# Six-axis handling robot, 10 kg

**Who needs it**
- Integrators who build cells for machine loading, stacking, polishing and welding.
- They buy one arm type for many jobs and mount it themselves, so one version must suit all their cells.

**What it is**
- A six-axis industrial robot arm. The control cabinet is a separate project and joins the base by plug-in cables.

**Targets**
- Payload 10 kg, with its centre up to 80 mm ahead of the tool face and 50 mm off its axis.
- Reach 1500 mm, from the base's axis to the wrist centre.
- Speed: 130°/s on the three main axes, 200°/s on the next two, 320°/s at the tool.
- Travel: base ±150°, wrist bend ±100°, tool ±360°.
- Repeatability ±0.1 mm.
- Mass at most 170 kg.
- Foot to stand on a 450 mm square pedestal; connections may overhang.

**Use and surroundings**
- Mounted on a floor, a level shelf or a ceiling.
- Grinding dust, weld spatter and coolant mist. No loose cables that could snag.
- Every axis holds its load when power fails.
- An overrun of the main axes must end at a mechanical limit (ISO 10218-1).
- Taught programs must still fit after a drive is changed, the arm is remounted or the power has been off for a month.

**Must fit**
- Tool face to ISO 9409-1-50-4-M6.

**Volume and cost**
- 300 a year.
- Works cost at most €9,000 without the cabinet.

**Our shop**
- A medium-sized machine builder with turning, milling, welding, sheet-metal work, painting and assembly. Regional suppliers offer castings, forgings, extrusions, mouldings, gears, heat treatment and coatings. Drives come from catalogues.

# The design

## What a stretched arm asks of each joint

Two links of nearly equal length share the reach. J2 stands 154 mm ahead of the base's axis, the upper arm is 680 mm long, and J3 to the wrist centre is √(147² + 650²) = 666 mm. Together that is 1500 mm. J3 must open 77.3° to get there and has 78°.

The worst static case is the arm level and straight. The load then hangs 680 + 666 + 201 = 1547 mm from J2, the last part from the wrist to the load's centre, and asks 98 N × 1.547 m = 152 N m. The arm's own weight adds an estimated 310 N m.

At the wrist, the load's centre lies √(195² + 50²) = 201 mm from the bend axis. That is 20 N m, and about 21 with the wrist itself.

## Where the motors and cables go

| Choice | Taken | Alternative, and why it loses |
|---|---|---|
| Weight on J2 | Motor alone | A balancer isn't needed at 460 of 600 N m, and under a ceiling it pushes the wrong way |
| J1 motor | 88.5 mm behind the axis | On the axis it blocks the way up for the harness |
| Wrist motors | In the fork's root | In the elbow they need nested shafts through J4. Here 1.8 kg at 0.5 m costs J3 only 9 N m |
| Wrist | Fork with two cheeks | A single cheek must hold both belts and pass J6's shaft through J5's reducer |
| Links | Sand castings | A block for the upper arm weighs 885 × 254 × 134 mm × 2.7 g/cm³ = 81 kg, for a piece of about 10 kg |

The last line is decided by the cost aim. At 300 a year a wooden or resin pattern pays, while a die-casting tool for links of this size would not.

The upper arm runs beside the shoulder and is cranked 60 mm inward, so that the forearm lies in the base's middle plane.

## Gearing that doesn't lose the tool's place

An ordinary planetary gearhead with 3 arc minutes of play would let the tool move 1500 × 0.00087 = 1.3 mm. So J1 to J3 get cycloidal reducers and J4 to J6 strain wave units, all with their own output bearings.

| Axis | Needed, static | Rated | Motor and ratio | Speed at 3000 rpm |
|---|---|---|---|---|
| J1 | none on a level mount | 430 N m | 1.5 kW, 121 | 149°/s |
| J2 | 460 N m | 600 N m | 2 kW, 121 | 149°/s |
| J3 | 150 N m | 230 N m | 750 W, 126 | 143°/s |
| J4 | 21 N m | 50 N m | 400 W, 80 | 225°/s |
| J5 | 21 N m | 24 N m | 200 W, 80 | 225°/s |
| J6 | 5 N m | 11 N m | 100 W, 50 | 360°/s |

The needs of J2 to J5 include estimated link weights.

J1 has a gear pair, 25 to 93 teeth, before a hollow reducer of 32.54 to 1. Each gear is cut 0.03 mm thin. The play at the tool is 0.06 / 69.75 / 32.54 × 1500 = 0.04 mm. Both gears are hobbed last, in steel that is already tempered, so no quench warps them.

J1's bearing pair takes 1764 N m of tilt, more than J2's peak of 1500 N m and the 80 or so that the arm's weight adds at 154 mm. An upright arm also pushes sideways, 290 mm above that bearing, and 630 N there use up what is left. The arm's estimated 220 J at 148°/s mean 66 kg m² about J2, and its 460 N m mean 47 kg m, so J2's peak brings about 1500 / 66 × 47 = 1070 N, which is too much. Before release that peak must be lowered to 1300 N m, which makes 1300 + 270 + 80 = 1650 N m of tilt. J4's crossed roller bearing takes 580 N m, against an estimated 480 when J3 pulls at its peak.

J5's belt runs in the near cheek and J6's in the far one. From there a pair of mitre gears turns J6's drive toward the tool. Tilting J5 therefore also turns J6 a little, which the controller must cancel.

## Links that are stiff before they are strong

Halfway along, the upper arm is a box of 144 × 68 mm with 8 mm walls. It carries about 290 N m there, and 290,000 × 72 / 7.8 million = 3 MPa. The size serves stiffness.

The base is of iron: its weight loads no motor. Eight M12 anchors hold it. At J2's peak, four of them share 1500 N m over about 0.33 m, or 1.1 kN each.

| Pieces | Material | Process, and what it asks |
|---|---|---|
| Base | Cast iron | Sand cast; one core makes both chambers and the rear box |
| Turret, upper arm, elbow, fork, wrist body, forearm tube | Aluminium A356 | Sand cast with draft; 2 to 4 mm of stock where faces are machined |
| Hood and covers | Aluminium A356 | Sand cast, rim faced |
| Forearm collar, bearing housings of the wrist | Aluminium 6061-T6 | Turned and drilled |
| Tool flange, bevel shafts | Steel C45 | Turned, then milled |
| J1 gears | 42CrMo4 | Turned, hobbed last |
| Motor plates | Steel S235 | Laser cut, tapped |
| Brackets, plug plates, retainer | Steel DC01 | Laser cut, folded where needed |
| Lids, service plate | Aluminium 5052-H32 | Laser cut |
| Gaskets | NBR | Cut from 1 mm sheet |
| Stop blocks and pads | Polyurethane | Sawn or turned |

Motors, reducers, bearings, mitre gears, belts, stock pulleys, seals, plugs and screws are bought.

## Running into the end of travel

Stretched out at full speed with 10 kg, the arm brings an estimated 216 J to J1's stop. A lug on the turret bends a Ø20 pin of soft steel in a pocket of the base. At J2 and J3, cast lugs squeeze polyurethane blocks against cast abutments, so no screw carries the blow. Leaning back, the upper arm lands on a round buffer. What has been struck hard is changed.

## One harness path inside the arm

The cables rise through a 30 mm liner on J1's axis, roll as loops round the J2 and J3 reducers, and pass through J4's hollow unit. At J1, 345 mm of cable twist 165°, which is 478° a metre. The thickest cable bears 500, so the margin is thin, and a hard hit on the stop, which lets J1 run on by 15°, exceeds it with 522°. So the lug, now 28 mm wide, must be widened until J1 ends within 500 × 0.345 = 172° even then; the brief asks for only 150° of travel. Through J4, 620 mm twist 360°, or 581° a metre against 820.

Two sockets of different size on the rear plate keep power and signal cables from being swapped. Gaskets close the covers, felt rings the running gaps of J1 to J3.

## Putting it together, and back to zero

The turret goes on the base with its reducer already in. Then come the J2 reducer, the upper arm, the J2 and J1 motors, the finished elbow and the J3 motor. The forearm and wrist are built apart and join at one bolt ring. The covers close last, so motors and plugs can be reached again without parting a joint.

Notches at every joint take one 6 mm gauge pin, which restores an axis's zero after a drive change. At J2, 0.01 mm of play in them moves the load 0.01 × 1547 / 118 = 0.13 mm, so the notches still need a tolerance. Two dowel holes in the foot put the arm back in its place. Two backup cells keep all six encoders counting without power, and either can run flat: a month takes 6 × 0.06 mA × 720 h = 0.26 Ah of the other's 2.4 Ah.

## Check against the brief

| Target | Verdict |
|---|---|
| 10 kg, 80 mm ahead, 50 mm aside | Met at rest by calculation, J5 being tightest with 21 of 24 N m; fast cycles to be tested |
| Reach 1500 mm | Met, 1500 mm |
| Speeds | Met: about 143, 225 and 360°/s |
| Travel | Met: ±165°, or about ±157° once J1's lug is widened, ±115°, ±450° |
| Repeatability ±0.1 mm | To be tested; J1's gears take 0.04 mm |
| Mass 170 kg | Met, 150 kg |
| Foot on 450 mm | Met, 402 mm |
| Floor, shelf, ceiling | Anchors met: hanging, 160 kg add 0.2 kN to the 1.1 kN on each, and an M12 of class 8.8 bears 49 kN. J1's bearing needs J2's lower peak; sealing upside down to be tested |
| Dust, spatter and mist | To be tested |
| No loose cables | Met, all run inside |
| Holding without power | Met by calculation: J3 is tightest, its brake holds 3.2 × 126 = 403 N m against 150. J4 to J6 hold through their belts |
| Mechanical limits | Missed at J2's rear stop, where a full-speed blow may crack the castings. The other stops of J1 to J3 are to be tested. J4 to J6 have software limits only |
| Programs kept | Met for a month without power; after a drive change or remounting to be tested, once the notches are toleranced |
| Tool face | Met: four M6 on a 50 mm circle, Ø63 h8, Ø31.5 H7, pin hole Ø6 H7 |
| 300 a year | Met by the choice of processes |
| €9,000 | Not costed; sand castings, laser-cut plates and catalogue drives serve it. Quotes and shop hours must be summed before release |

Trade-offs that remain:
- On a wall, the stretched arm would ask more of J1 than its 430 N m, so free turning there is ruled out.
- After a full-speed blow on the rear buffer, turret and upper arm must be checked for cracks. A crack could bring the arm down on someone, so the need for a mechanical limit is missed here. Still to be worked out are the buffer's peak force and the stress that it raises in the turret's shelf and in the arm's 8 mm wall. Before release this stop must be changed until that calculation and a full-speed trial leave both castings whole. The model doesn't have this change yet.
- The M3 ring of J5 slips at 8 × 3.3 kN × 0.15 × 40.5 mm = 160 N m. Greasy faces or loose screws could bring that below the brake's 104 N m, so tightening is prescribed.
- The fork's tube flange may keep a small void; the first castings are radiographed.
- Four screw holes at the elbow's back leave 0.3 mm under the drill's point. Thread lock seals any that break through.

design.py (build123d, millimetres) builds the pieces and their assembly, and ends with product, the parts list, where each made piece names the folder of its shop programs. Its other words: bodies: what moves as one, the first standing still; joins: how the copies of a body hold; joints: a tree, each at 0 in the pose drawn; couples: gears, screws, belts and cables; order: each copy with the way it comes from, and how far; show: about six seconds of the product at work; stands: false if it is held, hung or bolted down; mounted: what a wall, door or bench holds; yearly: how many are made in a year; spec: the ratings, loads, sizes and flows of such a product; drives: what moves each axis; tools: tool points with their payload; unit: two parts of one bought reducer or screw; harnesses: wires and cables with their ends, holds and runs, cut to length; tolerances: datums, sizes and fits that matter, by piece. Part 1 of 5:

FILE: design.py
"""Six-axis industrial arm: payload 10 kg, reach 1500 mm."""
import math
from collections import namedtuple
from functools import cache

from build123d import *


# ---- Axes. The arm reaches toward -x; the upper arm lies on the far (+y) side.
J2_X, J2_Z = -154, 480
ARM_LENGTH, ELBOW_RISE, FOREARM_LENGTH, TOOL_LENGTH = 680, 147, 650, 115
J2_POSE, J3_POSE, J5_POSE = 33.3, -30.8, -40  # about +y, from upright, square and straight
J2_RANGE, J3_RANGE, OVERRUN = (-135, 75), (-76.5, 78), 3
J1_RANGE = 165  # the lug meets the stop pin 6 further on

# ---- Shop sizes
STOCK = 3  # on cast faces that are machined
DRAFT = 1.1
SLOPE = math.tan(math.radians(DRAFT))
PLAY = 0.04  # comes off a pilot that slips into its bore
PRESS, SNUG = 0.05, 0.008  # interference of the cable tube, and of a bearing's tight ring
FLOAT = 0.3  # end room of a bearing's ring that must not locate its shaft
CORD, GLAND, GLAND_W = 1.5, 1.15, 2.1  # O-rings between faces
GAUGE_D, GAUGE_L = 6, 10  # at its zero, the notches on the two sides of each joint take one gauge pin 6 x 20
# At J4 and J6 a block reaches over the reducer, and the pin stands upright in its fork and in the notch under it
GAUGE_DEPTH, ZERO_W, ZERO_GAP = 3, 16, 1
DOWEL_D, DOWEL_L, DOWEL_SLIP = 5, 16, 5.05  # pressed into collar and fork; the tube is reamed over size
GASKET, SEAM = 1, 0.8  # free and squeezed
FELT_T, FOAM_T, FOAM_GAP = 2.5, 3, 2
PITCH = {3: 0.5, 4: 0.7, 5: 0.8, 6: 1, 8: 1.25, 10: 1.5, 12: 1.75}
CLEAR = {3: 3.4, 4: 4.5, 5: 5.5, 6: 6.6, 8: 9, 10: 11, 12: 14}
HEAD = {3: 5.5, 4: 7, 5: 8.5, 6: 10, 8: 13, 10: 16}
HEX_KEY = {3: 2.5, 4: 3, 5: 4, 6: 5, 8: 6, 10: 8}
KEYS = {8: (2, 1.2), 10: (3, 1.8), 14: (5, 3), 19: (6, 3.5), 22: (6, 3.5)}  # DIN 6885 by shaft: width, depth in the shaft

# ---- Bought drives
Motor = namedtuple("Motor", "frame length flange pilot pilot_h pcd m shaft shaft_l sockets plug")
MOTOR_1 = Motor(100, 172, 11, 95, 6, 115, 8, 19, 55, 105, "Mini-Fit 2x3")
MOTOR_2 = Motor(130, 196, 12, 110, 6, 145, 8, 22, 55, 125, "Mini-Fit 2x3")
MOTOR_3 = Motor(80, 140, 8, 70, 3, 90, 6, 19, 35, 75, "Micro-Fit 2x3")
MOTOR_4 = Motor(60, 118, 7, 50, 3, 70, 5, 14, 30, 72, "Micro-Fit 2x3")
MOTOR_5 = Motor(60, 98, 7, 50, 3, 70, 5, 14, 30, 52, "Micro-Fit 2x3")
MOTOR_6 = Motor(40, 92, 5, 30, 2.5, 46, 4, 8, 25, 43, "Micro-Fit 2x3")
SOCKET_LENGTH, SOCKET_STEP = 14, {"Mini-Fit 2x3": 20, "Micro-Fit 2x3": 14}
SOCKET_HEIGHT, ENCODER_PLUG = {"Mini-Fit 2x3": 14, "Micro-Fit 2x3": 9}, "CLIK-Mate 2x4"  # all three latch
PLUG_ROOM = {"Mini-Fit 2x3": (14.2, 10, 9), "Micro-Fit 2x3": (10.3, 7.2, 6), ENCODER_PLUG: (8.4, 7.4, 4)}
COUPLINGS, COUPLING_CUTS = {"motors": "Micro-Fit 2x6", "encoders": "Micro-Fit 2x7"}, {"motors": (19.3, 7.3), "encoders": (22.3, 7.3)}  # latched pairs; the ears of one half snap into a plate
Reducer = namedtuple("Reducer", "od flange pcd bolts m pilot depth nose out_z proud out_d out_pcd out_bolts out_m hole")
RV_1 = Reducer(222, 24, 204, 8, 10, 182, 20, 182, 48, 6, 160, 136, 9, 10, 60)
RV_2 = Reducer(183, 22, 168, 16, 8, 151, 22, 151, 48, 5, 135, 108, 12, 10, 36)
RV_3 = Reducer(133, 18, 123, 16, 5, 113, 18, 112, 44, 5, 94, 72, 9, 8, 32)
SW_4 = Reducer(147, 11, 132, 12, 5, 115, 32.5, 115, 25, 3, 97, 72, 12, 5, 54.2)
SW_5 = Reducer(90, 8, 81, 8, 3, 70, 8, 72, 20, 4, 62, 32, 8, 5, 20)
SW_6 = Reducer(80, 7, 69, 8, 3, 48, 3, 60, 30, 1, 52, 41, 8, 3, 18)
BELT_PITCH, BELT_WIDTH, BELT_LAND, BELT_BACK = 3, 9, 0.38, 0.8  # HTD 3M
PULLEY_HUB, PULLEY_FACE, PULLEY_FLANGE = 6, 10.3, 1.2
GROOVE_R, GROOVE_DEPTH, GROOVE_FLARE, TOOTH_TIP_R = 1, 1.28, 15, 0.3
PULLEY_MID = PULLEY_HUB + PULLEY_FLANGE + PULLEY_FACE / 2
J4_TEETH, HOLLOW_TEETH, J5_TEETH, J6_TEETH = 40, 64, 30, 24
J4_CENTRES, J5_CENTRES, J6_CENTRES = 55.8, 124.5, 177  # belts of 90, 113 and 142 teeth
LARGE_CLIP, LOOP_CLIP, SMALL_CLIP = 14, 11, 8  # P-clips, by their bundles
CLIP_SCREW = {size: size / 2 + 7.5 for size in (LARGE_CLIP, LOOP_CLIP, SMALL_CLIP)}  # from the bundle's axis to the screw
CLIP_WALL = 2.3
J1_OUTPUT_SEAL, ARM_OUTPUT_SEAL, J5_OUTPUT_SEAL = 80, 46, 44  # bores of the O-rings under the output flanges
BOLT_RING_W, BOLT_RING_T = 22, 5  # steel rings spread the output bolts' preload on the upper arm
PORT_M, PORT_PITCH, PORT_THREAD, DRAIN_M, DRAIN_PITCH = 10, 1, 11, 14, 1.5  # grease ports

# ---- Stops. Stretched out with 10 kg at full speed, J1 brings 216 J, J2 220 J and 60 more from its weight, and J3 50 J. What a stop has struck is changed.
# At J2 and J3 a cast lug squeezes its pad and a block, both of polyurethane, 95 Shore A, by 45% against a cast abutment; the block's screw, in the tail that isn't struck, carries none of the blow.
Buffer = namedtuple("Buffer", "r length thick high")  # r: from the joint's axis to the block's inner end
BUFFER_2, BUFFER_3 = Buffer(121, 44, 50, 42), Buffer(91, 32, 16, 28)
BUFFER_TAIL, BUFFER_SEAT, BUFFER_M, BUFFER_THREAD, BUFFER_CUTTER_R, FLANK_STOCK = 7, 10, 5, 12, 8.5, 2
REST_D, REST_H, REST_M, REST_STUD = 50, 50, 10, 16  # the round buffer behind the upper arm
REST_EDGE, REST_OVERRUN = (180, 82), 1  # where the arm lands on it, along and across, and how far past the range: it stops short of the lifting post
REST_SHELF_T, REST_RIB_T = 30, 24
# At J1 the lug bends a soft steel pin over in a pocket. It yields at 8 to 10 kN and stops the turret in 9 degrees, with 1800 N m at most.
STOP_R, STOP_PIN_D, STOP_POCKET, STOP_POCKET_R, STOP_POCKET_DEPTH, STOP_SOCKET, STOP_BOSS_BACK = 188, 20, (30, 72), 10.5, 40, 50, 214
STOP_SLEEVE_D, STOP_SLEEVE_L, STOP_FOAM_T, STOP_SCREW_M, STOP_SCREW_L, STOP_GROOVE_AT, STOP_GROOVE_D, STOP_GROOVE_W = 30, 44, 12, 6, 20, 15, 17, 7

# ---- Base
FOOT, FOOT_T, FOOT_R, FOOT_RELIEF = 402, 20, 46, 120
ANCHOR_FAR, ANCHOR_NEAR = 173, 133
FOOT_DOWELS, FOOT_DOWEL_D = [(-185, 90), (90, 185)], 10  # they put the robot back in its taught place
DRUM_D, DRUM_TOP, DRUM_WALL = 345, 258, 9
BOX_BACK, BOX_WIDE, BOX_LOW, BOX_TOP = 290, 199, 17, 247
DECK_LOW, DECK_TOP, J1_FACE = 122, 138, 142
J1_BOLTS_START, DRAIN_Z, DRAIN_R, SUMP_D, SUMP_DEPTH, WEEP_X = 30, 131.5, 31.5, 76, 3, -32
J1_ZERO = 70
BASE_CLIP, EARTH_BOSS = (112, 14.5, 48), (112, -45, 72)
FLOOR_Z, FLOOR_D, FLOOR_HOLE, FLOOR_PCD, FLOOR_T = 6, 320, 290, 306, 2  # the plate that shuts the base from below
PANEL_T, PANEL_Z, PANEL_SIZE = 4, 132, (226, 186)  # the connector plate and all on it
PANEL_SCREWS = [(u, v) for u in (-102, 0, 102) for v in (-83, 0, 83) if u or v]
Socket = namedtuple("Socket", "at holes columns pitch rows male")  # rectangular housings; holes: the length between their screws
POWER_SOCKET, SIGNAL_SOCKET = Socket((-74, -16), 103, 4, 6, 10, True), Socket((-8, -16), 83, 6, 4.6, 7, False)  # size 16B with pins, size 10B with sockets: neither cable fits the other's place
SOCKET_HOLES_ACROSS, SOCKET_CUT_W, SOCKET_CUT_SHORT = 32, 35, 17  # size B hoods are 57 over their levers, which leaves 9 between the two
DOOR_AT, DOOR_T, DOOR_SIZE, DOOR_CUT, DOOR_HOLES = 58, 3, (72, 152), (58, 126), (44, 140)
BOARD_AT, BOARD_SIZE, BOARD_R, BOARD_HOLES, BOARD_HOLE_D, BOARD_T, BOARD_LIFT = 30, (50, 60), 2, (42, 52), 3.2, 1.6, 7
CELL_AT, CELL_D, CELL_L, CELL_CLAMP_T, CELL_CLAMP_W, CELL_SCREWS = -33, 14.5, 50.5, 1, 20, 45
STANDOFF_D = 4.2

# ---- Turret
DISC_D, DISC_LOW, DISC_TOP = 338, 260, 306
J1_SEAT, J1_FLOOR, J1_BEARING, J1_SEAL_Z, J1_SEAL = J1_FACE + RV_1.out_z, 280, 258, 273, (40, 62, 7)
MODULE, PINION_TEETH, GEAR_TEETH, BACKLASH = 1.5, 25, 93, 0.03  # both gears are hobbed last, in tempered steel; their backlash is 0.04 at full reach
GEAR_Z, GEAR_W, GEAR_PILOT, GEAR_PCD, PINION_Z, PINION_W, PINION_L, PINION_WASHER_T = 226, 14, 84, 70, 224, 18, 49, 4
J1_MOTOR_X = MODULE * (PINION_TEETH + GEAR_TEETH) / 2
TUB_FRONT, TUB_BACK, TUB_HALF, TUB_WALL = -42, 234, 98, 8
HOOD_Z, HOOD_SLOPE, HOOD_H, HOOD_FRONT = 490, 21, 20, -38
HOOD_SCREWS = [(-19, -62), (-19, 62), (219, -32), (219, 32)]  # sunk and painted over
POST_X, POST_Y, POST_D, POST_TOP = -8, 146, 32, 413  # wide enough for the collar of a DIN 580 M12 eye, and far enough back for its ring to turn past the arm
EYE_M, EYE_THREAD, TOP_EYE_Y = 12, 22, 98  # the third eye stands on the shoulder
# It is lifted on a sling with three legs of 1.5 m or more, folded to J2 8 forward and J3 76 down. The centre of gravity then lies between the eyes, 215 under the third.
J1_LUG_R, J1_LUG_HALF, J1_LUG_Z = 197, 14, (262, 296)
FILLER_Z, FILLER_R = 272, 70
PAD_X, PAD_Z, PAD_SIZE, PAD_HOLES, PAD_T, PAD_PORT = 80, 386, (36, 72), (17, 51), 3, 20
SHOULDER_R, SHOULDER_FAR, SHOULDER_NEAR, SHOULDER_END = 116.5, 123, -52, -158
DROP_RIM, DROP_KNEE, DROP_FACE = (108, 30, 68, -106), (106, 28, 68, -106), (69, 19, 49, -97)  # radius, tip radius, tip x and z
DROP_SCREWS, DROP_SCREW_R = (20, 200, 270), 100
TIP_SCREW, TIP_SCREW_R = 120, 22  # the fourth screw, from the middle of the tip
J2_MOTOR_Y, J2_WALL, J2_SEAT_Y, J2_CLIP, J2_CLIP_R = 72, 15, 112, 10, 83
J2_STOP, J2_ZERO, J2_ZERO_R, REST_Y, REST_TILT = 150, -100, SHOULDER_R + 1, 177, 18
J2_VENT_Y = 86

# ---- Upper arm: along it, half width, near face, far face
ARM_ROWS = [(0, 104, 156, 214), (85, 93, 156, 214), (170, 82, 151, 213), (255, 76, 144, 209), (340, 72, 134, 202),
            (425, 69, 121, 192), (510, 68, 107, 180), (595, 68, 96, 168), (680, 68, 92, 158)]
ARM_WALL, ARM_EDGE, JOINT_GAP, LID_T = 8, 13, 2, 2
J2_LUG_H, J3_LUG_H, LUG_TIP, LUG_ROOT = 30, 20, 18, 34  # a lug's tip is so long, and its root runs so many degrees round the hub
LUG_PAD_T, LUG_PAD_MARGIN = 10, 2  # a black pad is bonded to the face that strikes
RING_STOCK, RING_CUTTER, SLOT_CUTTER, VENT_RIB = 2, 12, 50, 20  # the walls that the cable loops roll on are milled smooth
# A hub's web runs from floor to web. The bend of the cable loop travels in its window, on the side away from the beam, so that the loop's room reaches up to the lid.
Hub = namedtuple("Hub", "at r skirt ring floor web crown crown_r mouth clip earth clip_r window track")  # track: where the loop rolls under the lid
HUB_2 = Hub(0, 118, SHOULDER_FAR + JOINT_GAP, 110, 162, 178, 218, 112, 94, 32, -40, 84, (77, 210), (57, 210))
HUB_3 = Hub(ARM_LENGTH, 87, 84, 81.5, 112, 126, 178, 83, 66, 230, 150, 57, (300, 410), (268, 410))
WINDOW_W, WINDOW_RELIEF = 25, 0.8  # the window's cast wall stands back from the milled ones, so that the loop bridges it
CROWN_T, ARM_BOSS_D, ARM_BOSS_DROP = 11, 14, 30  # the bosses of clip and earth screw end so far under the lid

# ---- Elbow: origin on the J4 axis, above J3
BOX, BOX_CHAMFER, NOSE_X, NOSE_D, ELBOW_BACK, ELBOW_WALL = 138, 12, -115, SW_4.od, 88, 6  # the J4 unit's painted flange ends the nose
RIBS_X, RIB_L, RIB_W, RIB_TOP, RIB_HOLES = (-74, 48), 72, 15, 81, 56
NECK_L, NECK_HALF, SPINE_HALF, SPINE_LOW = 168, 55, 42, -135
BARREL_R, BARREL_NEAR, BARREL_END, BARREL_SCREW_R = 80, -112, -148, 73
BARREL_FAR = HUB_3.skirt - JOINT_GAP
J3_MOTOR_Y, J3_WALL, J3_SEAT_Y, J3_CLIP, NECK_CLIP, J3_CLIP_R = 33, 13, 66, 200, 70, 55
J3_STOP, J3_STOP_HALF, J3_ZERO, J3_ZERO_R, J3_VENT_Y = -6, 18, 50, HUB_3.r + 1, 45
BACK_T, BACK_TAIL_T, DOME_D, DOME_H = 17, 7, 104, 45
BACK_SCREWS = [(55, -55), (55, 55), (-55, -55), (-55, 55), (-122, 0)]
BULKHEAD_X, J4_BELT_X, J4_INPUT, J4_INPUT_D, J4_INPUT_PCD, J4_BORE, J4_HEAD_SEAT = -44, -63.5, 39.5, 54, 45, 36, 5.5
BULKHEAD_T, WINDOW_HALF, WINDOW_TOP, BULKHEAD_SCREW_Y = 9, 35, 45, 43  # the J4 belt goes in and out through the window
J4_PLATE_SCREWS = [(u, v) for u in (21, 39) for v in (-BULKHEAD_SCREW_Y, BULKHEAD_SCREW_Y)]
PLATE_T, PLATE_SLIDE, J4_SLIDE = 5, 1.5, 4.5  # motor plates slide so far each way, that of J4 further toward its reducer
BRACKET_T, BRACKET_H, BRACKET_SCREWS = 3, 130, [(27, -BULKHEAD_SCREW_Y), (27, BULKHEAD_SCREW_Y)]  # cable brackets
TIE_H, TIE_Y, TIE_HOLE = 70, 33, 6  # a hole near each of their edges takes a cable tie
PLUG_PLATE_T, PLUG_PLATE_SCREWS, BEND_RELIEF = 2, [(112, -22), (112, 22)], 3  # on each bracket, a plate holds the plug pairs and the ties of the motors' leads
SHELF_Z, SHELF_HALF, SHELF_BACK, SHELF_WINDOW, UPRIGHT_TOP, TONGUE_END, TONGUE_W = 95, 31, -66, 15, 175, -90, 19  # the turret's plate
HANGER_Y, HANGER_Z, HANGER_LOW, HANGER_FOOT, HANGER_TOE = 43, (76, 93), -54, 16, 120  # the elbow's plate
J4_ZERO_Y, J4_ZERO_T, J4_ZERO_BACK, J4_ZERO_SCREWS = NOSE_D / 2 + ZERO_GAP, 6, -93, (-109, -99)

# ---- Forearm
COLLAR_D, COLLAR_L, COLLAR_SKIRT, COLLAR_WEB, COLLAR_RECESS = 136, 13, 12, 10, 82
TUBE_D, TUBE_BORE, TUBE_PILOT, TUBE_PCD, TUBE_BOLTS, TUBE_FLANGE = 95, 81, 89, 108, 12, 9
TUBE_REAR_D, TUBE_FRONT_D, TUBE_CHAMFER = 123, 118, 0.5
SLEEVE_D, SLEEVE_BORE, SLEEVE_RIM, SLEEVE_PCD, SLEEVE_L, CABLE_TUBE_D, CABLE_TUBE_BORE = 33, 25, 54, 44, 98, J1_SEAL[0], 34
LINER_BORE, LINER_RIM, LINER_BELL, LINER_BARB = 30, 49, 8, 0.6  # acetal, in the J1 cable tube
LINER_SLIT_W, LINER_SLIT_L = 4, 22  # four slits part its barbed end into fingers, so that it snaps in and out by hand
TUBE_PILOT_L, TUBE_LINER_T, TUBE_LINER_ARC = 5, 1, 358  # a sheet of PET covers the forearm's cast bore

# ---- Fork: origin at the wrist centre
FORK_R, FORK_H, FORK_ROOT_H, FORK_KNEE, FORK_BACK, FORK_END = 57, 48, 45, 150, 205, 221
FORK_HALF, FORK_GAP, FORK_SLOT, FORK_WALL, FORK_BORE = 62, 40, 86, 5.5, 70
FORK_SCREWS = [(-51, 0), (96, -42), (96, 42), (198, -39), (198, 39)]
CHEEK_FACE, CHEEK_TAIL, CHANNEL_TOP, CHANNEL_R, CHANNEL_HALF, CHANNEL_END, CHEEK_SEAT = 78, 69, 89, 40, 27, 154, 4
J5_SEAT_Y, J5_BELT_Y, J5_BEARING_Y, J6_PLATE_Y, J6_BELT_Y = -48, -71.5, 42, 41, 60.5
J5_BEARING, J1_BEARING_SIZE, BEVEL_BEARING = (60, 78, 10), (50, 65, 7), (10, 22, 6)
ANGLE_T, ANGLE_W, ANGLE_H, ANGLE_TOE, ANGLE_SCREWS = 3, 36, 28, 27, [(20.5, -10), (20.5, 10)]  # holds the harness on the J4 axis
RETAINER_D, RETAINER_PCD, RETAINER_T = 92, 85.5, 1.5
J5_PLATE_SCREWS = [(u, v) for u in (-36.5, 36.5) for v in (-22, 14.5)]
J6_PLATE_SCREWS = [(u, v) for u in (-28, 28) for v in (-13, 13)]
TUBE_L = FOREARM_LENGTH - FORK_END + NOSE_X - SW_4.out_z - COLLAR_L

# ---- Wrist: origin at its centre, the tool toward -x
WRIST_FRONT, WRIST_BACK, WRIST_HALF, WRIST_H, WRIST_R, WRIST_FLOOR = 67, 66, 38, 88, 55, -27
CARRIER_D, CARRIER_PCD, CARRIER_END, SLEEVE_PILOT, J6_SEAT = 42, 50, 52, 40, 73
MITRE_MODULE, MITRE_TEETH, MITRE_BACKLASH, MITRE_FRONT, MITRE_BACK = 1.5, 20, 0.08, 12, 24  # from the cones' apex
BEVEL_BEARINGS, CROSS_SHAFT_END, J6_SHAFT_END, SHAFT_TAIL = (27, 39), 73, 88, 8
BEVEL_SEAL, BEVEL_SEAL_AT, SEAL_MOUTH, CARRIER_SEAL_AT, SLEEVE_SEAL_AT = (10, 22, 7), 54, 54.3, 32.5, 61
PULLEY_SHOULDER, J6_HUB = J6_BELT_Y - PULLEY_FACE / 2, (J6_SEAT - SW_6.depth, J6_SHAFT_END + 0.9)  # the wave generator is clamped between a shoulder and an end screw
KEY_L, PULLEY_KEY_L, MITRE_KEY_AT, PULLEY_KEY_AT, TAIL_KEY_AT, GEAR_WASHER_T = 8, 12, 19, 66, 75, 1.6
RETAINER_Y = CARRIER_END + FLOAT
FLANGE_D, FLANGE_PCD, FLANGE_RECESS, FLANGE_PIN, FLANGE_SPIGOT = 63, 50, 31.5, 6, 20  # ISO 9409-1-50-4-M6
FLANGE_T = TOOL_LENGTH - J6_SEAT - SW_6.out_z
J6_ZERO_Y, J6_ZERO_W, J6_ZERO_FOOT, J6_ZERO_RELIEF, J6_ZERO_LAP = (28.5, 38.5), 34, 10, 20, 6  # the block leaves the flange's centring rim free


# ---- Planes that look out of a piece. On those that stand upright, x points up.
def up(z, x=0, y=0):
    return Plane((x, y, z), (1, 0, 0), (0, 0, 1))


def down(z, x=0, y=0):
    return Plane((x, y, z), (1, 0, 0), (0, 0, -1))


def far(y, x=0, z=0):
    return Plane((x, y, z), (0, 0, 1), (0, 1, 0))


def near(y, x=0, z=0):
    return Plane((x, y, z), (0, 0, 1), (0, -1, 0))


def fore(x, y=0, z=0):
    return Plane((x, y, z), (0, 0, 1), (-1, 0, 0))


def aft(x, y=0, z=0):
    return Plane((x, y, z), (0, 0, 1), (1, 0, 0))


def side(y):
    """The side view's sketch plane (x, z) at y."""
    return Plane.XZ.offset(-y)


def polar(r, angle):
    return r * math.cos(math.radians(angle)), r * math.sin(math.radians(angle))


def spots(plane, points):
    return [Plane(plane.from_local_coords((u, v, 0)), plane.x_dir, plane.z_dir) for u, v in points]


def circle_of(pcd, count, start=None):
    return [polar(pcd / 2, (180 / count if start is None else start) + 360 * k / count) for k in range(count)]


def corners(size, at=(0, 0)):
    return [(at[0] + i * size[0] / 2, at[1] + j * size[1] / 2) for i in (-1, 1) for j in (-1, 1)]


def ring(plane, pcd, count, start=None):
    return spots(plane, circle_of(pcd, count, start))


# ---- Features that many pieces use
def outline(points):
    """A face through points (x, y) or (x, y, corner radius)."""
    area = sum(a[0] * b[1] - a[1] * b[0] for a, b in zip(points, [*points[1:], points[0]]))
    with BuildSketch() as sketch:
        Polygon(*[p[:2] for p in (points if area > 0 else points[::-1])], align=None)
        for p in points:
            if len(p) > 2:
                fillet(sketch.vertices().sort_by_distance((p[0], p[1], 0))[0], p[2])
    return sketch.sketch


def both_sides(half):
    return [*half, *[(p[0], -p[1], *p[2:]) for p in half[::-1] if p[1]]]


def turned(profile, on=Plane.XY):
    """A profile of (diameter, z) or (diameter, z, corner radius), revolved about the plane's normal."""
    with BuildPart() as part:
        revolve(Plane.XZ * outline([(p[0] / 2, *p[1:]) for p in profile]), Axis.Z)
    return on * part.part


def rod(d, z0, z1, on=Plane.XY, bore=0):
    return turned([(bore, z0), (d, z0), (d, z1), (bore, z1)], on)


def prism(sketch, z0, z1, on=Plane.XY, taper=0):
    with BuildPart() as part:
        extrude(on.offset(z0) * sketch, abs(z1 - z0), on.z_dir * math.copysign(1, z1 - z0), taper=taper)
    return part.part


def across(sketch, y0, y1):
    return prism(sketch, -y0, -y1, Plane.XZ)


def block(x, y, z, r=0):
    with BuildPart() as part:
        with Locations((sum(x) / 2, sum(y) / 2, sum(z) / 2)):
            Box(abs(x[1] - x[0]), abs(y[1] - y[0]), abs(z[1] - z[0]))
        if r:
            fillet(part.edges(), r)
    return part.part


def lofted(sections, ruled=True):
    return Solid.make_loft([(plane * sketch).face().outer_wire() for plane, sketch in sections], ruled)


def arc_slot(r, width, angles, z0, z1, on):
    with BuildSketch() as slot:
        with BuildLine():
            path = CenterArc((0, 0), r, angles[0], angles[1] - angles[0])
        SlotArc(path, width)
    return prism(slot.sketch, z0, z1, on)


def cut(*solids):
    add(list(solids), mode=Mode.SUBTRACT)


def blend(part, solid, radius, where=lambda middle: True):
    """Adds a solid to a casting and fillets the seam."""
    add(solid)
    fillet([edge for edge in part.edges(Select.NEW) if where(edge.center())], radius)


# Machined features. A seat's or land's plane is its floor, with "high" of metal above it; a hole's plane is its mouth.
Seat = namedtuple("Seat", "name plane d high cored lead slant", defaults=(0, 0, 45))
LeadIn = namedtuple("LeadIn", "name plane d lead")
Land = namedtuple("Land", "name plane size high r", defaults=(STOCK, 0))
Drilled = namedtuple("Drilled", "name planes d depth")
Gallery = namedtuple("Gallery", "name planes d depth")
Reamed = namedtuple("Reamed", "name planes d depth through", defaults=(True,))
Groove = namedtuple("Groove", "name plane d width high angles", defaults=(None,))
Notch = namedtuple("Notch", "name plane length high")
Spotface = namedtuple("Spotface", "name planes d high")
Countersunk = namedtuple("Countersunk", "name planes d")
Tapped = namedtuple("Tapped", "name planes m depth through pitch", defaults=(False, None))


def tap_drill(hole):
    """Diameter and full depth of the hole that is drilled for a thread."""
    pitch = hole.pitch or PITCH[hole.m]
    return round(hole.m - pitch, 2), hole.depth + (0 if hole.through else 3 * pitch)


def reamer_drill(hole):
    return hole.d - 0.2, hole.depth + 1


def cutters(f):
    if isinstance(f, Seat):
        mouth = [(f.d, f.high - f.lead / math.tan(math.radians(f.slant))), (f.d + 2 * f.lead, f.high)] if f.lead else [(f.d, f.high)]
        return [turned([(0, 0), (f.d, 0), *mouth, (0, f.high)], f.plane)]
    if isinstance(f, LeadIn):
        return [turned([(0, 0), (f.d + 2 * f.lead, 0), (f.d - 4, -f.lead - 2), (0, -f.lead - 2)], f.plane)]
    if isinstance(f, Land):
        u, v = f.size[0] / 2, f.size[1] / 2
        return [prism(outline([(*p, f.r) if f.r else p for p in ((-u, -v), (u, -v), (u, v), (-u, v))]), 0, f.high, f.plane)]
    if isinstance(f, Groove):
        return [arc_slot((f.d - f.width) / 2, f.width, f.angles, 0, f.high, f.plane) if f.angles else rod(f.d, 0, f.high, f.plane, f.d - 2 * f.width)]
    if isinstance(f, Notch):
        with BuildSketch() as slot:
            with Locations((f.length / 2, 0)):
                SlotCenterToCenter(f.length, GAUGE_D)
        return [prism(slot.sketch, 0, f.high, f.plane)]
    if isinstance(f, (Tapped, Reamed)) and not f.through:
        d, deep = tap_drill(f) if isinstance(f, Tapped) else reamer_drill(f)
        tool = turned([(0, 0), (f[2], 0), (f[2], -f.depth), (d, -f.depth), (d, -deep), (0, -deep - 0.18 * d)])
    elif isinstance(f, Gallery):
        tool = turned([(0, 0), (f.d, 0), (f.d, -f.depth), (0, -f.depth - 0.18 * f.d)])
    elif isinstance(f, Spotface):
        tool = rod(f.d, 0, f.high)
    elif isinstance(f, Countersunk):
        tool = turned([(0, 0), (f.d, 0), (0, -f.d / 2)])
    else:
        tool = rod(f[2], -f.depth, 0)
    return [plane * tool for plane in f.planes]


def motor_gland(face, motor, cored):
    """The O-ring lies round the motor's pilot, under its flange."""
    return Seat("gland of the motor's O-ring", face.offset(-GLAND), motor.pilot + 2 * GLAND_W, GLAND, cored)


def output_gland(face, bore, cored=0):
    """The O-ring lies against the wall, inside the bolt ring, and keeps the grease from the bolt holes."""
    return Seat("gland of the output's O-ring", face.offset(-GLAND), bore + 2 * CORD, GLAND, cored)


def grease_way(name, mouth, length, m=PORT_M, pitch=PORT_PITCH):
    """A port that is reached from outside, and the drilling that leads from it to the gears."""
    return [Spotface(f"seat of the {name}", [mouth], m + 6, STOCK), Tapped(name, [mouth], m, PORT_THREAD * pitch, False, pitch),
            Gallery(f"way from the {name}", [mouth], m - pitch, length)]


def radial(plane, r, angle, aside=0):
    """The plane moved out to a radius, with x pointing away from its axis."""
    return Plane(plane.location * Rot(0, 0, angle) * Pos(r, aside))


def zero_notch(rim, r, angle):
    """It runs from a joint's rim along the outside."""
    return Notch("zero notch", radial(rim.offset(-GAUGE_L), r, angle), GAUGE_D, GAUGE_L)


def loop_wall(rim, hub, depth, angles=None):
    return [Groove("wall of the loop room", rim.offset(-depth), 2 * hub.ring, RING_CUTTER, depth, angles), LeadIn("edge of the loop room", rim, 2 * hub.ring, 1)]


def buffer_seat(rim, size, angle, way):
    """The middle of a block's underside. It is struck at the angle, and its abutment stands on the side that way gives."""
    return radial(rim, size.r + size.length / 2, angle, way * size.thick / 2)


def buffer_screw(seat, size):
    return spots(seat, [(size.length / 2 - BUFFER_TAIL, 0)])[0]


def buffer_cuts(seat, size, way):
    land = Land("buffer seat and abutment", spots(seat, [(0, -way * 6)])[0], (size.length + 2 * BUFFER_CUTTER_R, size.thick + 12), size.high + 1, BUFFER_CUTTER_R)
    return [land, Tapped("buffer screw", [buffer_screw(seat, size)], BUFFER_M, BUFFER_THREAD)]


def abutment(rim, size, half_angle, back):
    """The wedge between two blocks, along the plane's x."""
    inner, outer = (Vector(r, FLANK_STOCK + 1 - size.thick).rotate(Axis.Z, half_angle) for r in (size.r - 2, size.r + size.length))
    return prism(outline(both_sides([(inner.X, inner.Y, 2), (outer.X, outer.Y), (back, outer.Y, 6)])), 0, size.high, rim, DRAFT)


def machine(features):
    cut(*[solid for feature in features for solid in cutters(feature)])


def machined_casting(outside, room, features):
    with BuildPart() as part:
        add(outside)
        cut(room)
        machine(features)
    return part.part


def threads(features):
    return [{"male": False, "d": f.m, "pitch": f.pitch or PITCH[f.m], "from": list(p.origin), "to": list(p.offset(-f.depth).origin)}
            for f in features if isinstance(f, Tapped) for p in f.planes]


def keyway(shaft, z0, z1):
    width, depth = KEYS[shaft]
    return block((0, keyway_top(shaft)), (-width / 2, width / 2), (z0, z1))


def keyway_top(shaft):
    width, depth = KEYS[shaft]
    return shaft / 2 + width - depth + 0.3


def key(shaft, length, at=0):
    width, depth = KEYS[shaft]
    with BuildPart() as part:
        with BuildSketch(aft(shaft / 2 - depth, z=at)):
            SlotOverall(length, width)
        extrude(amount=width)
    return part.part


def clip_seat(axis, r, angle, way):
    """Where a P-clip's screw stands at an angle round a joint: x points at the axis, z along way (+y or -y)."""
    u, v = polar(1, angle)
    out = Vector(v, 0, u)
    return Plane(axis.origin + out * r, -out, (0, way, 0))


# ================================================================ Base
PANEL = aft(BOX_BACK, z=PANEL_Z)
STOP_MOUTH = up(BOX_TOP - STOP_POCKET_DEPTH, STOP_R)
STOP_FOOT = STOP_MOUTH.offset(-STOP_SOCKET)
STOP_SCREW = aft(STOP_BOSS_BACK, z=STOP_FOOT.origin.Z + STOP_GROOVE_AT)
ANCHORS = corners((2 * ANCHOR_FAR, 2 * ANCHOR_NEAR)) + corners((2 * ANCHOR_NEAR, 2 * ANCHOR_FAR))


def drum_d(z):
    return DRUM_D - 2 * SLOPE * (z - FOOT_T)


@cache
def base_outside():
    with BuildPart() as part:
        with BuildSketch(up(BOX_LOW)) as foot:
            RectangleRounded(FOOT, FOOT, FOOT_R)
        extrude(amount=-BOX_LOW - STOCK, taper=2)
        extrude(foot.sketch, FOOT_T - BOX_LOW, taper=40)
        relief = outline(both_sides([(-STOCK, FOOT_RELIEF / 2 + 6), (3, FOOT_RELIEF / 2)]))  # it stands on its corners
        cut(prism(relief, -FOOT, FOOT, far(0)))
        cut(prism(relief, -FOOT, FOOT, aft(0)))
        top = DRUM_TOP + STOCK
        add(turned([(0, BOX_LOW), (DRUM_D + 24, BOX_LOW), (DRUM_D + 24, FOOT_T), (DRUM_D, FOOT_T, 8), (drum_d(top), top), (0, top)]))
        box = outline(both_sides([(BOX_LOW, BOX_WIDE / 2), (BOX_TOP, BOX_WIDE / 2 - SLOPE * (BOX_TOP - BOX_LOW), 7)]))
        blend(part, prism(box, 100, BOX_BACK + STOCK, aft(0)), 7.5, lambda middle: middle.Z > FOOT_T - 0.5)
    return part.part


@cache
def base_room():
    low, high = drum_d(FOOT_T) - 2 * DRUM_WALL, drum_d(DRUM_TOP) - 2 * DRUM_WALL
    with BuildPart() as part:
        add(block((100, BOX_BACK - 14), (-88, 88), (BOX_LOW + 8, BOX_TOP - 8), 6))
        cut(rod(drum_d(DECK_LOW), DECK_LOW, DRUM_TOP))
        for half, floor in ((STOP_POCKET[1] / 2 + DRUM_WALL, STOP_MOUTH), (STOP_BOSS_BACK - STOP_R, STOP_FOOT)):  # round the stop pin
            cut(block((150, STOP_BOSS_BACK), (-half, half), (floor.origin.Z - DRUM_WALL - 2, DRUM_TOP), 5))
        add(prism(outline(both_sides([(-93, 74, 8), (93, 74, 8)])), -20, STOCK, PANEL))
        add(turned([(0, -STOCK), (FLOOR_HOLE, -STOCK), (FLOOR_HOLE, FOOT_T, 3), (low, FOOT_T, 6), (low - 4, DECK_LOW + 1, 8), (172, DECK_LOW + 1), (166, DECK_LOW - STOCK), (0, DECK_LOW - STOCK)]))
        boss = J1_FACE + 4 + STOCK
        add(turned([(0, J1_FACE + STOCK), (RV_1.out_d - 8, J1_FACE + STOCK), (RV_1.out_d - 6, boss), (182, boss), (190, DECK_TOP, 4), (low - 4, DECK_TOP, 8),
                    (high, DRUM_TOP + STOCK), (0, DRUM_TOP + STOCK)]))
        add(rod(CABLE_TUBE_D - 2 * STOCK, 100, 160))
        cut(rod(23, RV_1.out_d / 2, DRUM_D / 2, far(0, z=DRAIN_Z)))  # rib round the drain
        for x, y, z in (BASE_CLIP, EARTH_BOSS):
            cut(turned([(0, -STOCK), (18, -STOCK), (24, DECK_TOP - z - 5), (0, DECK_TOP - z - 5)], up(z, x, y)))
    return part.part


BASE_BOSSES = [down(z, x, y) for x, y, z in (BASE_CLIP, EARTH_BOSS)]
J1_DRAIN, FLOOR_SCREWS = far(DRUM_D / 2 - 4.5, z=DRAIN_Z), circle_of(FLOOR_PCD, 12)
BASE_CUTS = [
    Land("sole", down(0), (FOOT + 4, FOOT + 4)),
    Seat("recess of the floor plate", down(FLOOR_Z), FLOOR_D + 2, FLOOR_Z, FLOOR_HOLE),
    Tapped("floor plate screws", spots(down(FLOOR_Z), FLOOR_SCREWS), 4, 7.5),
    Seat("face under the output bolts", down(DECK_LOW), 176, STOCK, CABLE_TUBE_D - 2 * STOCK),
    Seat("mouth of the cable tube bore", down(DECK_LOW + 4), CABLE_TUBE_D - 1, 4, CABLE_TUBE_D - 2 * STOCK),
    LeadIn("lead-in for the cable tube", down(DECK_LOW), CABLE_TUBE_D, 0.5),
    Spotface("clip and earth bosses", BASE_BOSSES, 22, STOCK),
    Tapped("clip and earth screws", BASE_BOSSES, 5, 12),
    Seat("rim of the drum", up(DRUM_TOP), DISC_D + 6, STOCK, 310),
    zero_notch(up(DRUM_TOP), DISC_D / 2, J1_ZERO),
    Seat("top of the reducer seat", up(J1_FACE + 4), 196, STOCK, RV_1.out_d - 8),
    Seat("reducer seat", up(J1_FACE), RV_1.out_d, 4, CABLE_TUBE_D - 2 * STOCK, 0.8),
    output_gland(up(J1_FACE), J1_OUTPUT_SEAL, CABLE_TUBE_D - 2 * STOCK),
    Seat("sump under the reducer", up(J1_FACE - SUMP_DEPTH), SUMP_D, SUMP_DEPTH - GLAND, CABLE_TUBE_D - 2 * STOCK),
    Seat("cable tube bore", up(DECK_LOW - 1), CABLE_TUBE_D, J1_FACE - SUMP_DEPTH + 1 - DECK_LOW, CABLE_TUBE_D - 2 * STOCK, 0.5),
    Gallery("way down to the drain", [up(J1_FACE - SUMP_DEPTH, y=DRAIN_R)], 12, J1_FACE - SUMP_DEPTH - DRAIN_Z),
    Drilled("output bolts", ring(up(J1_FACE), RV_1.out_pcd, RV_1.out_bolts, J1_BOLTS_START), CLEAR[RV_1.out_m], J1_FACE - DECK_LOW),
    Land("pocket of the stop pin", STOP_MOUTH, STOP_POCKET, STOP_POCKET_DEPTH + 1, STOP_POCKET_R),
    Gallery("socket of the stop pin", [STOP_MOUTH], STOP_PIN_D, STOP_SOCKET),
    Spotface("anchor seats", spots(up(FOOT_T - 1.6), ANCHORS), 26, 1.6),
    Drilled("anchor holes", spots(down(0), ANCHORS), CLEAR[12], FOOT_T),
    Reamed("dowel holes", [down(0, x, y) for x, y in FOOT_DOWELS], FOOT_DOWEL_D, FOOT_T),
    *grease_way("grease drain", J1_DRAIN, J1_DRAIN.origin.Y - DRAIN_R, DRAIN_M, DRAIN_PITCH),
    Drilled("weep hole of the well round the reducer", [far(DISC_D / 2, WEEP_X, DECK_TOP + 4.5)], 8, 24),
    Land("rim of the rear box", PANEL, (240, 210)),
    Tapped("connector plate screws", spots(PANEL, PANEL_SCREWS), 5, 9.6),
    Tapped("set screw of the stop pin", [STOP_SCREW], STOP_SCREW_M, STOP_BOSS_BACK - STOP_R - STOP_PIN_D / 2 + 1, True),  # reached through the battery door
]


def make_base():
    return machined_casting(base_outside(), base_room(), BASE_CUTS)


# ================================================================ Turret
SHOULDER = far(0, J2_X, J2_Z)
HOOD = Plane(Location((0, 0, HOOD_Z), (0, HOOD_SLOPE, 0)))
PAD = near(-TUB_HALF - 2, PAD_X, PAD_Z)
SHOULDER_RIM = SHOULDER.offset(SHOULDER_FAR)
J2_BUFFER = buffer_seat(SHOULDER_RIM, BUFFER_2, J2_STOP, -1)
REST_AT = Vector(*REST_EDGE).rotate(Axis.Z, J2_RANGE[1] + REST_OVERRUN)  # leaning back, the arm's edge lands here
J2_REST = Plane(Location((J2_X + round(REST_AT.Y), REST_Y, J2_Z + round(REST_AT.X)), (0, -REST_TILT, 0))).offset(-REST_H)
J2_MOTOR_FACE, J2_VENT = near(J2_MOTOR_Y, J2_X, J2_Z), Plane((J2_X, J2_VENT_Y, J2_Z), HOOD.x_dir, HOOD.z_dir).offset(SHOULDER_R - 2)
J2_CLIP_SEAT = clip_seat(SHOULDER.offset(J2_MOTOR_Y), J2_CLIP_R, J2_CLIP, -1)
J2_FLOOR = J2_MOTOR_Y + J2_WALL
DROP_SEATS = [*[radial(up(0), DROP_SCREW_R, 90 - angle) for angle in DROP_SCREWS], radial(up(0, *DROP_RIM[2:]), TIP_SCREW_R, 90 - TIP_SCREW)]
DROP_SPOTS = [(seat.origin.Y, -seat.origin.X) for seat in DROP_SEATS]


def drop(size, less=0, at=(0, 0)):
    """The shoulder cover's outline: a circle with a tip that houses the motor's plugs."""
    r, tip, x, z = size[0] - less, size[1] - less, *size[2:]
    way, spread = math.degrees(math.atan2(z, x)), math.degrees(math.acos((r - tip) / math.hypot(x, z)))
    big, small = [[Vector(*at) + centre + polar(radius, way + a) for a in turns]
                  for centre, radius, turns in (((0, 0), r, (spread, 180, -spread)), ((x, z), tip, (-spread, 0, spread)))]
    with BuildSketch() as sketch:
        with BuildLine():
            ThreePointArc(*big)
            Line(big[2], small[0])
            ThreePointArc(*small)
            Line(small[2], big[0])
        make_face()
    return sketch.sketch


def tub_plan(less=0, front=TUB_FRONT, back=TUB_BACK):
    return outline(both_sides([(front + less - 1, 0), (front + less + 1, TUB_HALF - less, 18 - less), (back - less - 8, TUB_HALF - less, 78 - less), (back - less, 0, 200)]))


def bowl(less=0):
    """The tub's back swells from the disc's rim."""
    return turned([(0, J1_FLOOR - 9 + 1.5 * less), (330 - 2 * less, J1_FLOOR - 9 + 1.5 * less), (330 - 2 * less, 298 + less / 2), (484 - 2 * less, 348 + less / 2, 95 - less), (484 - 2 * less, 600), (0, 600)])


def pedestal(less=0):
    with BuildPart() as part:
        low = J1_FLOOR - 9 + 1.2 * less
        add(turned([(0, low), (324 - 2 * less, low), (312 - 2 * less, 345 + less / 3, 55), (430 - 2 * less, 400 + less / 3), (430 - 2 * less, J2_Z - less), (0, J2_Z - less)]))
        add(block((-300, -20 - less), (SHOULDER_NEAR + 4 + less, 112 - less), (200, 600), 12 - 0.7 * less), mode=Mode.INTERSECT)
    return part.part


def shoulder_barrel():
    return turned([(0, SHOULDER_NEAR - STOCK), (2 * DROP_RIM[0] + 1, SHOULDER_NEAR - STOCK), (2 * SHOULDER_R - 1, J2_MOTOR_Y - 10, 600),
                   (2 * SHOULDER_R, SHOULDER_FAR + STOCK), (0, SHOULDER_FAR + STOCK)], SHOULDER)


def shoulder_stops():
    """The forward stop's shelf and abutment lean on the far lifting post; the rear buffer stands on a ribbed shelf that is tied into the same post."""
    u, v = BUFFER_2.length / 2, BUFFER_2.thick / 2
    post = [tuple(J2_BUFFER.to_local_coords(Vector(POST_X, 0, z)))[:2] for z in (DISC_TOP + 22, POST_TOP - 18)]
    shelf = outline([(-u - 8, v + 2, 4), (u + 2, v + 2, 6), *post, (-u - 12, -v - 14)])
    back = outline([(-u, FLANK_STOCK + 1 - v, 2), (u, FLANK_STOCK + 1 - v, 2), *post])
    x, _, z = J2_REST.origin
    wall, end, half, t = TUB_HALF - 4, REST_Y + REST_D / 2 + 2, REST_D / 2 + 2, REST_RIB_T / 2

    def table(y):
        grow = (end - y) * SLOPE
        return Plane(J2_REST.location * side(y - REST_Y).location), rectangle((2 * (half + grow), REST_SHELF_T + 2 * grow), 4, (0, 2 - REST_SHELF_T / 2))
    tie = outline([(POST_X, z - REST_SHELF_T - 4), (x, z - REST_SHELF_T + 2), (x, z - 10), (POST_X, z)])
    with BuildPart() as rib:
        add(across(outline([(x - t, DISC_TOP - 10), (x + t, DISC_TOP - 10), (x + t, z - 8), (x - t, z - 12)]), wall, end))
        add(prism(outline([(x - t, wall), (x + t, wall), (x + t - 2.5, end), (x - t + 2.5, end)]), DISC_TOP - 10, z), mode=Mode.INTERSECT)
        cut(prism(outline([(DISC_TOP - 11, POST_Y), (z - 14, end - 2), (z, end - 2), (z, end + 1), (DISC_TOP - 11, end + 1)]), -100, 0, fore(0)))
    return [prism(shelf, -18, STOCK, J2_BUFFER, DRAFT), prism(back, 0, BUFFER_2.high, J2_BUFFER, DRAFT), lofted([table(wall), table(end)]), rib.part,
            prism(tie, 0, wall - POST_Y, side(wall), DRAFT)]


def vent_rib(axis, angle, hub, unit, y):
    """It carries a vent's drilling across the floor of a loop room."""
    return prism(outline(both_sides([(unit.od / 2 - 2, VENT_RIB / 2), (hub.ring + 2, VENT_RIB / 2)])), y - 8, y + 9, radial(axis, 0, angle))


def loop_entry(axis, hub, unit, angles, face, floor):
    """A slot with round ends leads the harness from the motor's side into the loop room. It is wider at its mouth."""
    inner, outer = unit.od / 2 + 0.5, hub.ring - RING_STOCK + 0.5
    r, width = (inner + outer) / 2, outer - inner
    return [arc_slot(r, width, angles, face - 6, floor + 4, axis), arc_slot(r - 4.5, width + 7, angles, face - 6, face + 3, axis)]

@cache
def turret_outside():
    with BuildPart() as tub:
        add(prism(tub_plan(), 250, 540))
        add(bowl(), mode=Mode.INTERSECT)
        split(bisect_by=HOOD.offset(STOCK), keep=Keep.BOTTOM)
        rib = outline(both_sides([(POST_X - POST_D / 2 - 3, 0), (POST_X - POST_D / 2, POST_Y + POST_D / 2, 12.9), (POST_X + POST_D / 2, POST_Y + POST_D / 2, 12.9), (POST_X + POST_D / 2 + 3, 0)]))
        crest = outline(both_sides([(0, 200), (POST_TOP - 1, 200), (POST_TOP + 3, 0)]))
        blend(tub, prism(rib, DISC_TOP - 8, POST_TOP + 4) & prism(crest, -50, 50, aft(0)), 4, lambda middle: middle.Z > DISC_TOP)  # posts for lifting eyes
    with BuildPart() as shoulder:
        add(shoulder_barrel())
        blend(shoulder, pedestal(), 6)
    with BuildPart() as part:
        add(turned([(0, DISC_TOP + 1), (DISC_D, DISC_TOP - 3, 5), (DISC_D, DISC_LOW - STOCK), (DISC_D - 20, DISC_LOW - STOCK), (DISC_D - 20, DISC_TOP - 14, 5),
                    (202, DISC_TOP - 14, 5), (202, J1_SEAT + 30, 4), (230, J1_SEAT + 24, 3), (230, J1_SEAT - STOCK), (0, J1_SEAT - STOCK)]))
        add(rod(70, J1_SEAT + 14, J1_FLOOR, up(0, J1_MOTOR_X)))  # round the pinion
        add(rod(MOTOR_1.pilot + 17, J1_FLOOR - 15, J1_FLOOR, up(0, J1_MOTOR_X)))  # under the motor's pilot
        add([rod(22, J1_BEARING - 3, J1_FLOOR, plane) for plane in ring(up(0, J1_MOTOR_X), MOTOR_1.pcd, 4)])
        add(prism(rectangle((VENT_RIB + 1, 70), 2, (0, 130)), DISC_TOP - 10, FILLER_Z - 9, taper=DRAFT))  # rib round the filler's drilling
        blend(part, tub.part, 3, lambda middle: middle.Z > DISC_TOP - 6 and middle.X < 120)
        add(shoulder.part)
        add(block((TUB_FRONT - 12, TUB_FRONT + 2), (-40, 60), (J2_Z, J2_Z + 28)))  # fills the crevice between barrel and tub
        add(lofted([(side(SHOULDER_NEAR - STOCK), drop(DROP_RIM, 0, (J2_X, J2_Z))), (side(SHOULDER_NEAR + 12), drop(DROP_RIM, -0.5, (J2_X, J2_Z)))]))
        add(shoulder_stops())
        low, high = J1_LUG_Z
        add(lofted([(side(y), outline([(e - J1_LUG_R, low + e, 3), (-162, low + e), (-162, high - e), (e - J1_LUG_R, high - e, 3)])) for y, e in ((-J1_LUG_HALF, 0.5), (0, 0), (J1_LUG_HALF, 0.5))]))  # J1 stop lug
        add(prism(outline(both_sides([(-PAD_SIZE[0] / 2 - 1, PAD_SIZE[1] / 2 + 1, 4), (PAD_SIZE[0] / 2 + 1, PAD_SIZE[1] / 2 + 1, 4)])), -4, 2, PAD, 5))
    return part.part


def hood_mouth():
    return outline(both_sides([(-11, 87, 12), (210, 87, 45)]))


@cache
def turret_room():
    wall = 2 * (HUB_2.ring - RING_STOCK)
    with BuildPart() as part:
        add(prism(tub_plan(TUB_WALL), 250, 540))
        add(bowl(TUB_WALL), mode=Mode.INTERSECT)
        split(bisect_by=HOOD.offset(-13), keep=Keep.BOTTOM)
        add(prism(hood_mouth(), -16, STOCK, HOOD))
        add(pedestal(10))
        cut(rod(2 * SHOULDER_R + 2, J2_MOTOR_Y + 0.5, SHOULDER_FAR, SHOULDER), rod(RV_2.od, -1, 2 * STOCK, J2_MOTOR_FACE))  # the motor's pad stays whole
        add(turned([(0, SHOULDER_NEAR - STOCK), (2 * DROP_RIM[0] - 15, SHOULDER_NEAR - STOCK), (215, J2_MOTOR_Y + 0.5, 4), (178, J2_MOTOR_Y + 0.5), (174, J2_MOTOR_Y - STOCK),
                    (MOTOR_2.pilot - 6, J2_MOTOR_Y - STOCK), (MOTOR_2.pilot - 6, J2_FLOOR), (RV_2.pilot - 6, J2_FLOOR),
                    (RV_2.pilot - 6, J2_SEAT_Y + STOCK), (RV_2.od, J2_SEAT_Y + STOCK),
                    (RV_2.od, J2_FLOOR, 3), (wall, J2_FLOOR, 3), (wall, SHOULDER_FAR + STOCK), (0, SHOULDER_FAR + STOCK)], SHOULDER))
        cut(*[vent_rib(SHOULDER, angle, HUB_2, RV_2, J2_VENT_Y) for angle in (HOOD_SLOPE, HOOD_SLOPE / 2)])
        cut(prism(outline(both_sides([(RV_2.od / 2 - 3, POST_D / 2), (HUB_2.ring + 2, POST_D / 2)])), J2_FLOOR - 1, J2_SEAT_Y - 0.5, SHOULDER))  # rib under the third eye
        add(across(drop(DROP_RIM, 8, (J2_X, J2_Z)), SHOULDER_NEAR - STOCK, SHOULDER_NEAR + 20))
        add(loop_entry(SHOULDER, HUB_2, RV_2, (J2_CLIP + 24, J2_CLIP + 79), J2_MOTOR_Y, J2_FLOOR))
        for boss in spots(near(SHOULDER_NEAR, J2_X, J2_Z), DROP_SPOTS):
            cut(turned([(0, STOCK), (15, STOCK), (15, -20, 6), (0, -20)], boss))
        add(turned([(0, J1_SEAT - STOCK), (RV_1.pilot - 6, J1_SEAT - STOCK), (RV_1.pilot - 6, J1_BEARING - 3, 5), (44, J1_BEARING - 3), (44, 300), (0, 300)]))
        add(rod(52, J1_SEAT + 22, 300, up(0, J1_MOTOR_X)))
    return part.part


J1_FILLER = far(DISC_D / 2 - 2, z=FILLER_Z)
TURRET_EARTHS = [up(J1_FLOOR, 24, y) for y in (-58, 58)]
POSTS, TOP_EYE = [up(POST_TOP - 2, POST_X, y) for y in (-POST_Y, POST_Y)], up(J2_Z + SHOULDER_R - 1.5, J2_X, TOP_EYE_Y)
TURRET_CUTS = [
    Seat("J1 reducer face", down(J1_SEAT), 240, STOCK, RV_1.pilot - 6),
    Seat("J1 reducer bore", down(J1_SEAT + RV_1.depth + 3), RV_1.pilot, RV_1.depth + 3, RV_1.pilot - 6, 1),
    Seat("centre gear bearing bore", down(J1_BEARING + J1_BEARING_SIZE[2] + FLOAT), J1_BEARING_SIZE[1] - SNUG, 10 + FLOAT, 44, 0.5),
    Seat("seal bore", down(J1_SEAL_Z), J1_SEAL[1], J1_SEAL_Z - J1_BEARING - J1_BEARING_SIZE[2] - FLOAT, 44, 0.8, 30),  # DIN 3760: H8, with a lead-in
    Tapped("J1 case bolts", ring(down(J1_SEAT), RV_1.pcd, RV_1.bolts), RV_1.m, 18),
    Gallery("way down from the filler", [down(J1_BEARING - 3, y=FILLER_R)], 8, FILLER_Z - J1_BEARING + 3),
    zero_notch(down(DISC_LOW), DISC_D / 2, -J1_ZERO),
    Land("motor floor", up(J1_FLOOR, 74), (136, 130), STOCK + 1, 10.5),
    motor_gland(up(J1_FLOOR, J1_MOTOR_X), MOTOR_1, 52),
    Seat("J1 motor pilot", up(J1_FLOOR - 7, J1_MOTOR_X), MOTOR_1.pilot, 7 - GLAND, 52, 0.3),
    Tapped("J1 motor bolts", ring(up(J1_FLOOR, J1_MOTOR_X), MOTOR_1.pcd, 4), MOTOR_1.m, 16),
    Tapped("cable bracket screws", spots(up(J1_FLOOR), BRACKET_SCREWS), 5, 12),
    Tapped("earth screws", TURRET_EARTHS, 5, 12),
    *[Seat("lifting eye seat", post, POST_D + 8, STOCK) for post in POSTS],
    Seat("seat of the third eye", TOP_EYE, POST_D, STOCK),
    Tapped("lifting eyes", [*POSTS, TOP_EYE], EYE_M, EYE_THREAD),
    *grease_way("J2 grease vent", J2_VENT, SHOULDER_R - RV_2.pilot / 2 + 6),
    Seat("shoulder rim", SHOULDER_RIM, 2 * SHOULDER_R + 8, STOCK, 2 * (HUB_2.ring - RING_STOCK)),
    *loop_wall(SHOULDER_RIM, HUB_2, SHOULDER_FAR - J2_FLOOR - 2, (J2_CLIP + 28, 270)),
    zero_notch(SHOULDER_RIM, J2_ZERO_R, J2_ZERO),
    *buffer_cuts(J2_BUFFER, BUFFER_2, -1),
    *grease_way("J1 grease filler", J1_FILLER, J1_FILLER.origin.Y - FILLER_R),
    Seat("J2 reducer face", SHOULDER.offset(J2_SEAT_Y), RV_2.od + 8, STOCK, RV_2.pilot - 6),
    Seat("J2 reducer bore", SHOULDER.offset(J2_SEAT_Y - RV_2.depth - 1), RV_2.pilot, RV_2.depth + 1, RV_2.pilot - 6, 1),
    Tapped("J2 case bolts", ring(SHOULDER.offset(J2_SEAT_Y), RV_2.pcd, RV_2.bolts), RV_2.m, 20),
    Seat("shoulder cover rim", near(SHOULDER_NEAR, J2_X - 12, J2_Z), 2 * DROP_RIM[0] + 27, STOCK, 150),
    Land("tip of the cover rim", near(SHOULDER_NEAR, J2_X + 34, J2_Z - 65), (156, 146), STOCK, 10.5),
    Seat("J2 motor face", J2_MOTOR_FACE, 180, STOCK, MOTOR_2.pilot - 6),
    Seat("J2 motor pilot", SHOULDER.offset(J2_MOTOR_Y - STOCK - 1), MOTOR_2.pilot, J2_WALL + STOCK + 1, MOTOR_2.pilot - 6, 0.5),
    motor_gland(J2_MOTOR_FACE, MOTOR_2, MOTOR_2.pilot),
    LeadIn("lead-in for the J2 motor", J2_MOTOR_FACE.offset(-GLAND), MOTOR_2.pilot, 0.3),
    Tapped("J2 motor bolts", ring(J2_MOTOR_FACE, MOTOR_2.pcd, 4), MOTOR_2.m, 15),
    Tapped("clip screw", [J2_CLIP_SEAT], 5, 10),
    Tapped("shoulder cover screws", spots(near(SHOULDER_NEAR, J2_X, J2_Z), DROP_SPOTS), 5, 12),
    Land("service pad", PAD, (PAD_SIZE[0] + 10, PAD_SIZE[1] + 10), 2, 10.5),
    Drilled("service port", [PAD], 20, TUB_WALL + 2),
    Tapped("service plate screws", spots(PAD, corners(PAD_HOLES)), 4, TUB_WALL + 2, True),
    Land("hood rim", spots(HOOD, [(HOOD_FRONT - 2 + 160, 0)])[0], (320, 240), STOCK, 10.5),
    Tapped("hood screws", spots(HOOD, HOOD_SCREWS), 4, 13, True),
    Land("seat of the rear buffer", Plane(J2_REST.from_local_coords((0, -REST_D / 2 - 1, 11)), J2_REST.x_dir, (0, 1, 0)), (REST_D + 27, 22), REST_D + 3, 10.5),
    Tapped("stud of the rear buffer", [J2_REST], REST_M, REST_STUD + 2),
]
DISC_RIM = Seat("rim of the disc", down(DISC_LOW), DISC_D + 10, STOCK, DISC_D - 34)


def make_turret():
    with BuildPart() as part:
        add(turret_outside())
        cut(turret_room())
        cut(rod(DISC_RIM.d, 0, STOCK, DISC_RIM.plane, DISC_RIM.cored))
        machine(TURRET_CUTS)
    return part.part


def hood_plan(less=0):
    return tub_plan(less, HOOD_FRONT, TUB_BACK / math.cos(math.radians(HOOD_SLOPE)))


@cache
def hood_casting():
    def dome(wall):
        with BuildPart() as shell:
            add(lofted([(up(-STOCK), hood_plan(wall)), (up(HOOD_H - wall), hood_plan(wall + 0.7))]))
            fillet(shell.edges().group_by(Axis.Z)[-1], 15 - wall)
        return shell.part
    with BuildPart() as room:
        add(dome(4.5))
        cut(*[turned([(0, -STOCK), (12, -STOCK), (14, HOOD_H - 3), (0, HOOD_H - 3)], boss) for boss in spots(up(0), HOOD_SCREWS)])
    return dome(0), room.part


HOOD_CUTS = [
    Land("rim", down(0, 105), (300, 210)),
    Drilled("screw holes", spots(down(0), HOOD_SCREWS), CLEAR[4], HOOD_H - 0.5),
    Countersunk("screw seats", spots(up(HOOD_H), HOOD_SCREWS), 9),
]


def make_turret_hood():
    return machined_casting(*hood_casting(), HOOD_CUTS)


# Motor covers lie with the rim on z = 0 and y up. Their screws sit in notches.
NOTCH_SEAT, NOTCH_STOCK, NOTCH_W, COVER_WALL = 8, 1.6, 13, 4


def notches(seats, low, high, more=0):
    """Grooves down a cover's side; with more, the metal that lines them inside."""
    def groove(grow):
        half = NOTCH_W / 2 + more + grow
        return outline(both_sides([(-half, half, half - 0.2), (30, half + 1)]))
    return [seat * lofted([(up(low), groove(0)), (up(high), groove((high - low) * SLOPE))]) for seat in seats]


def in_plan(planes):
    return [(plane.origin.X, plane.origin.Y) for plane in planes]
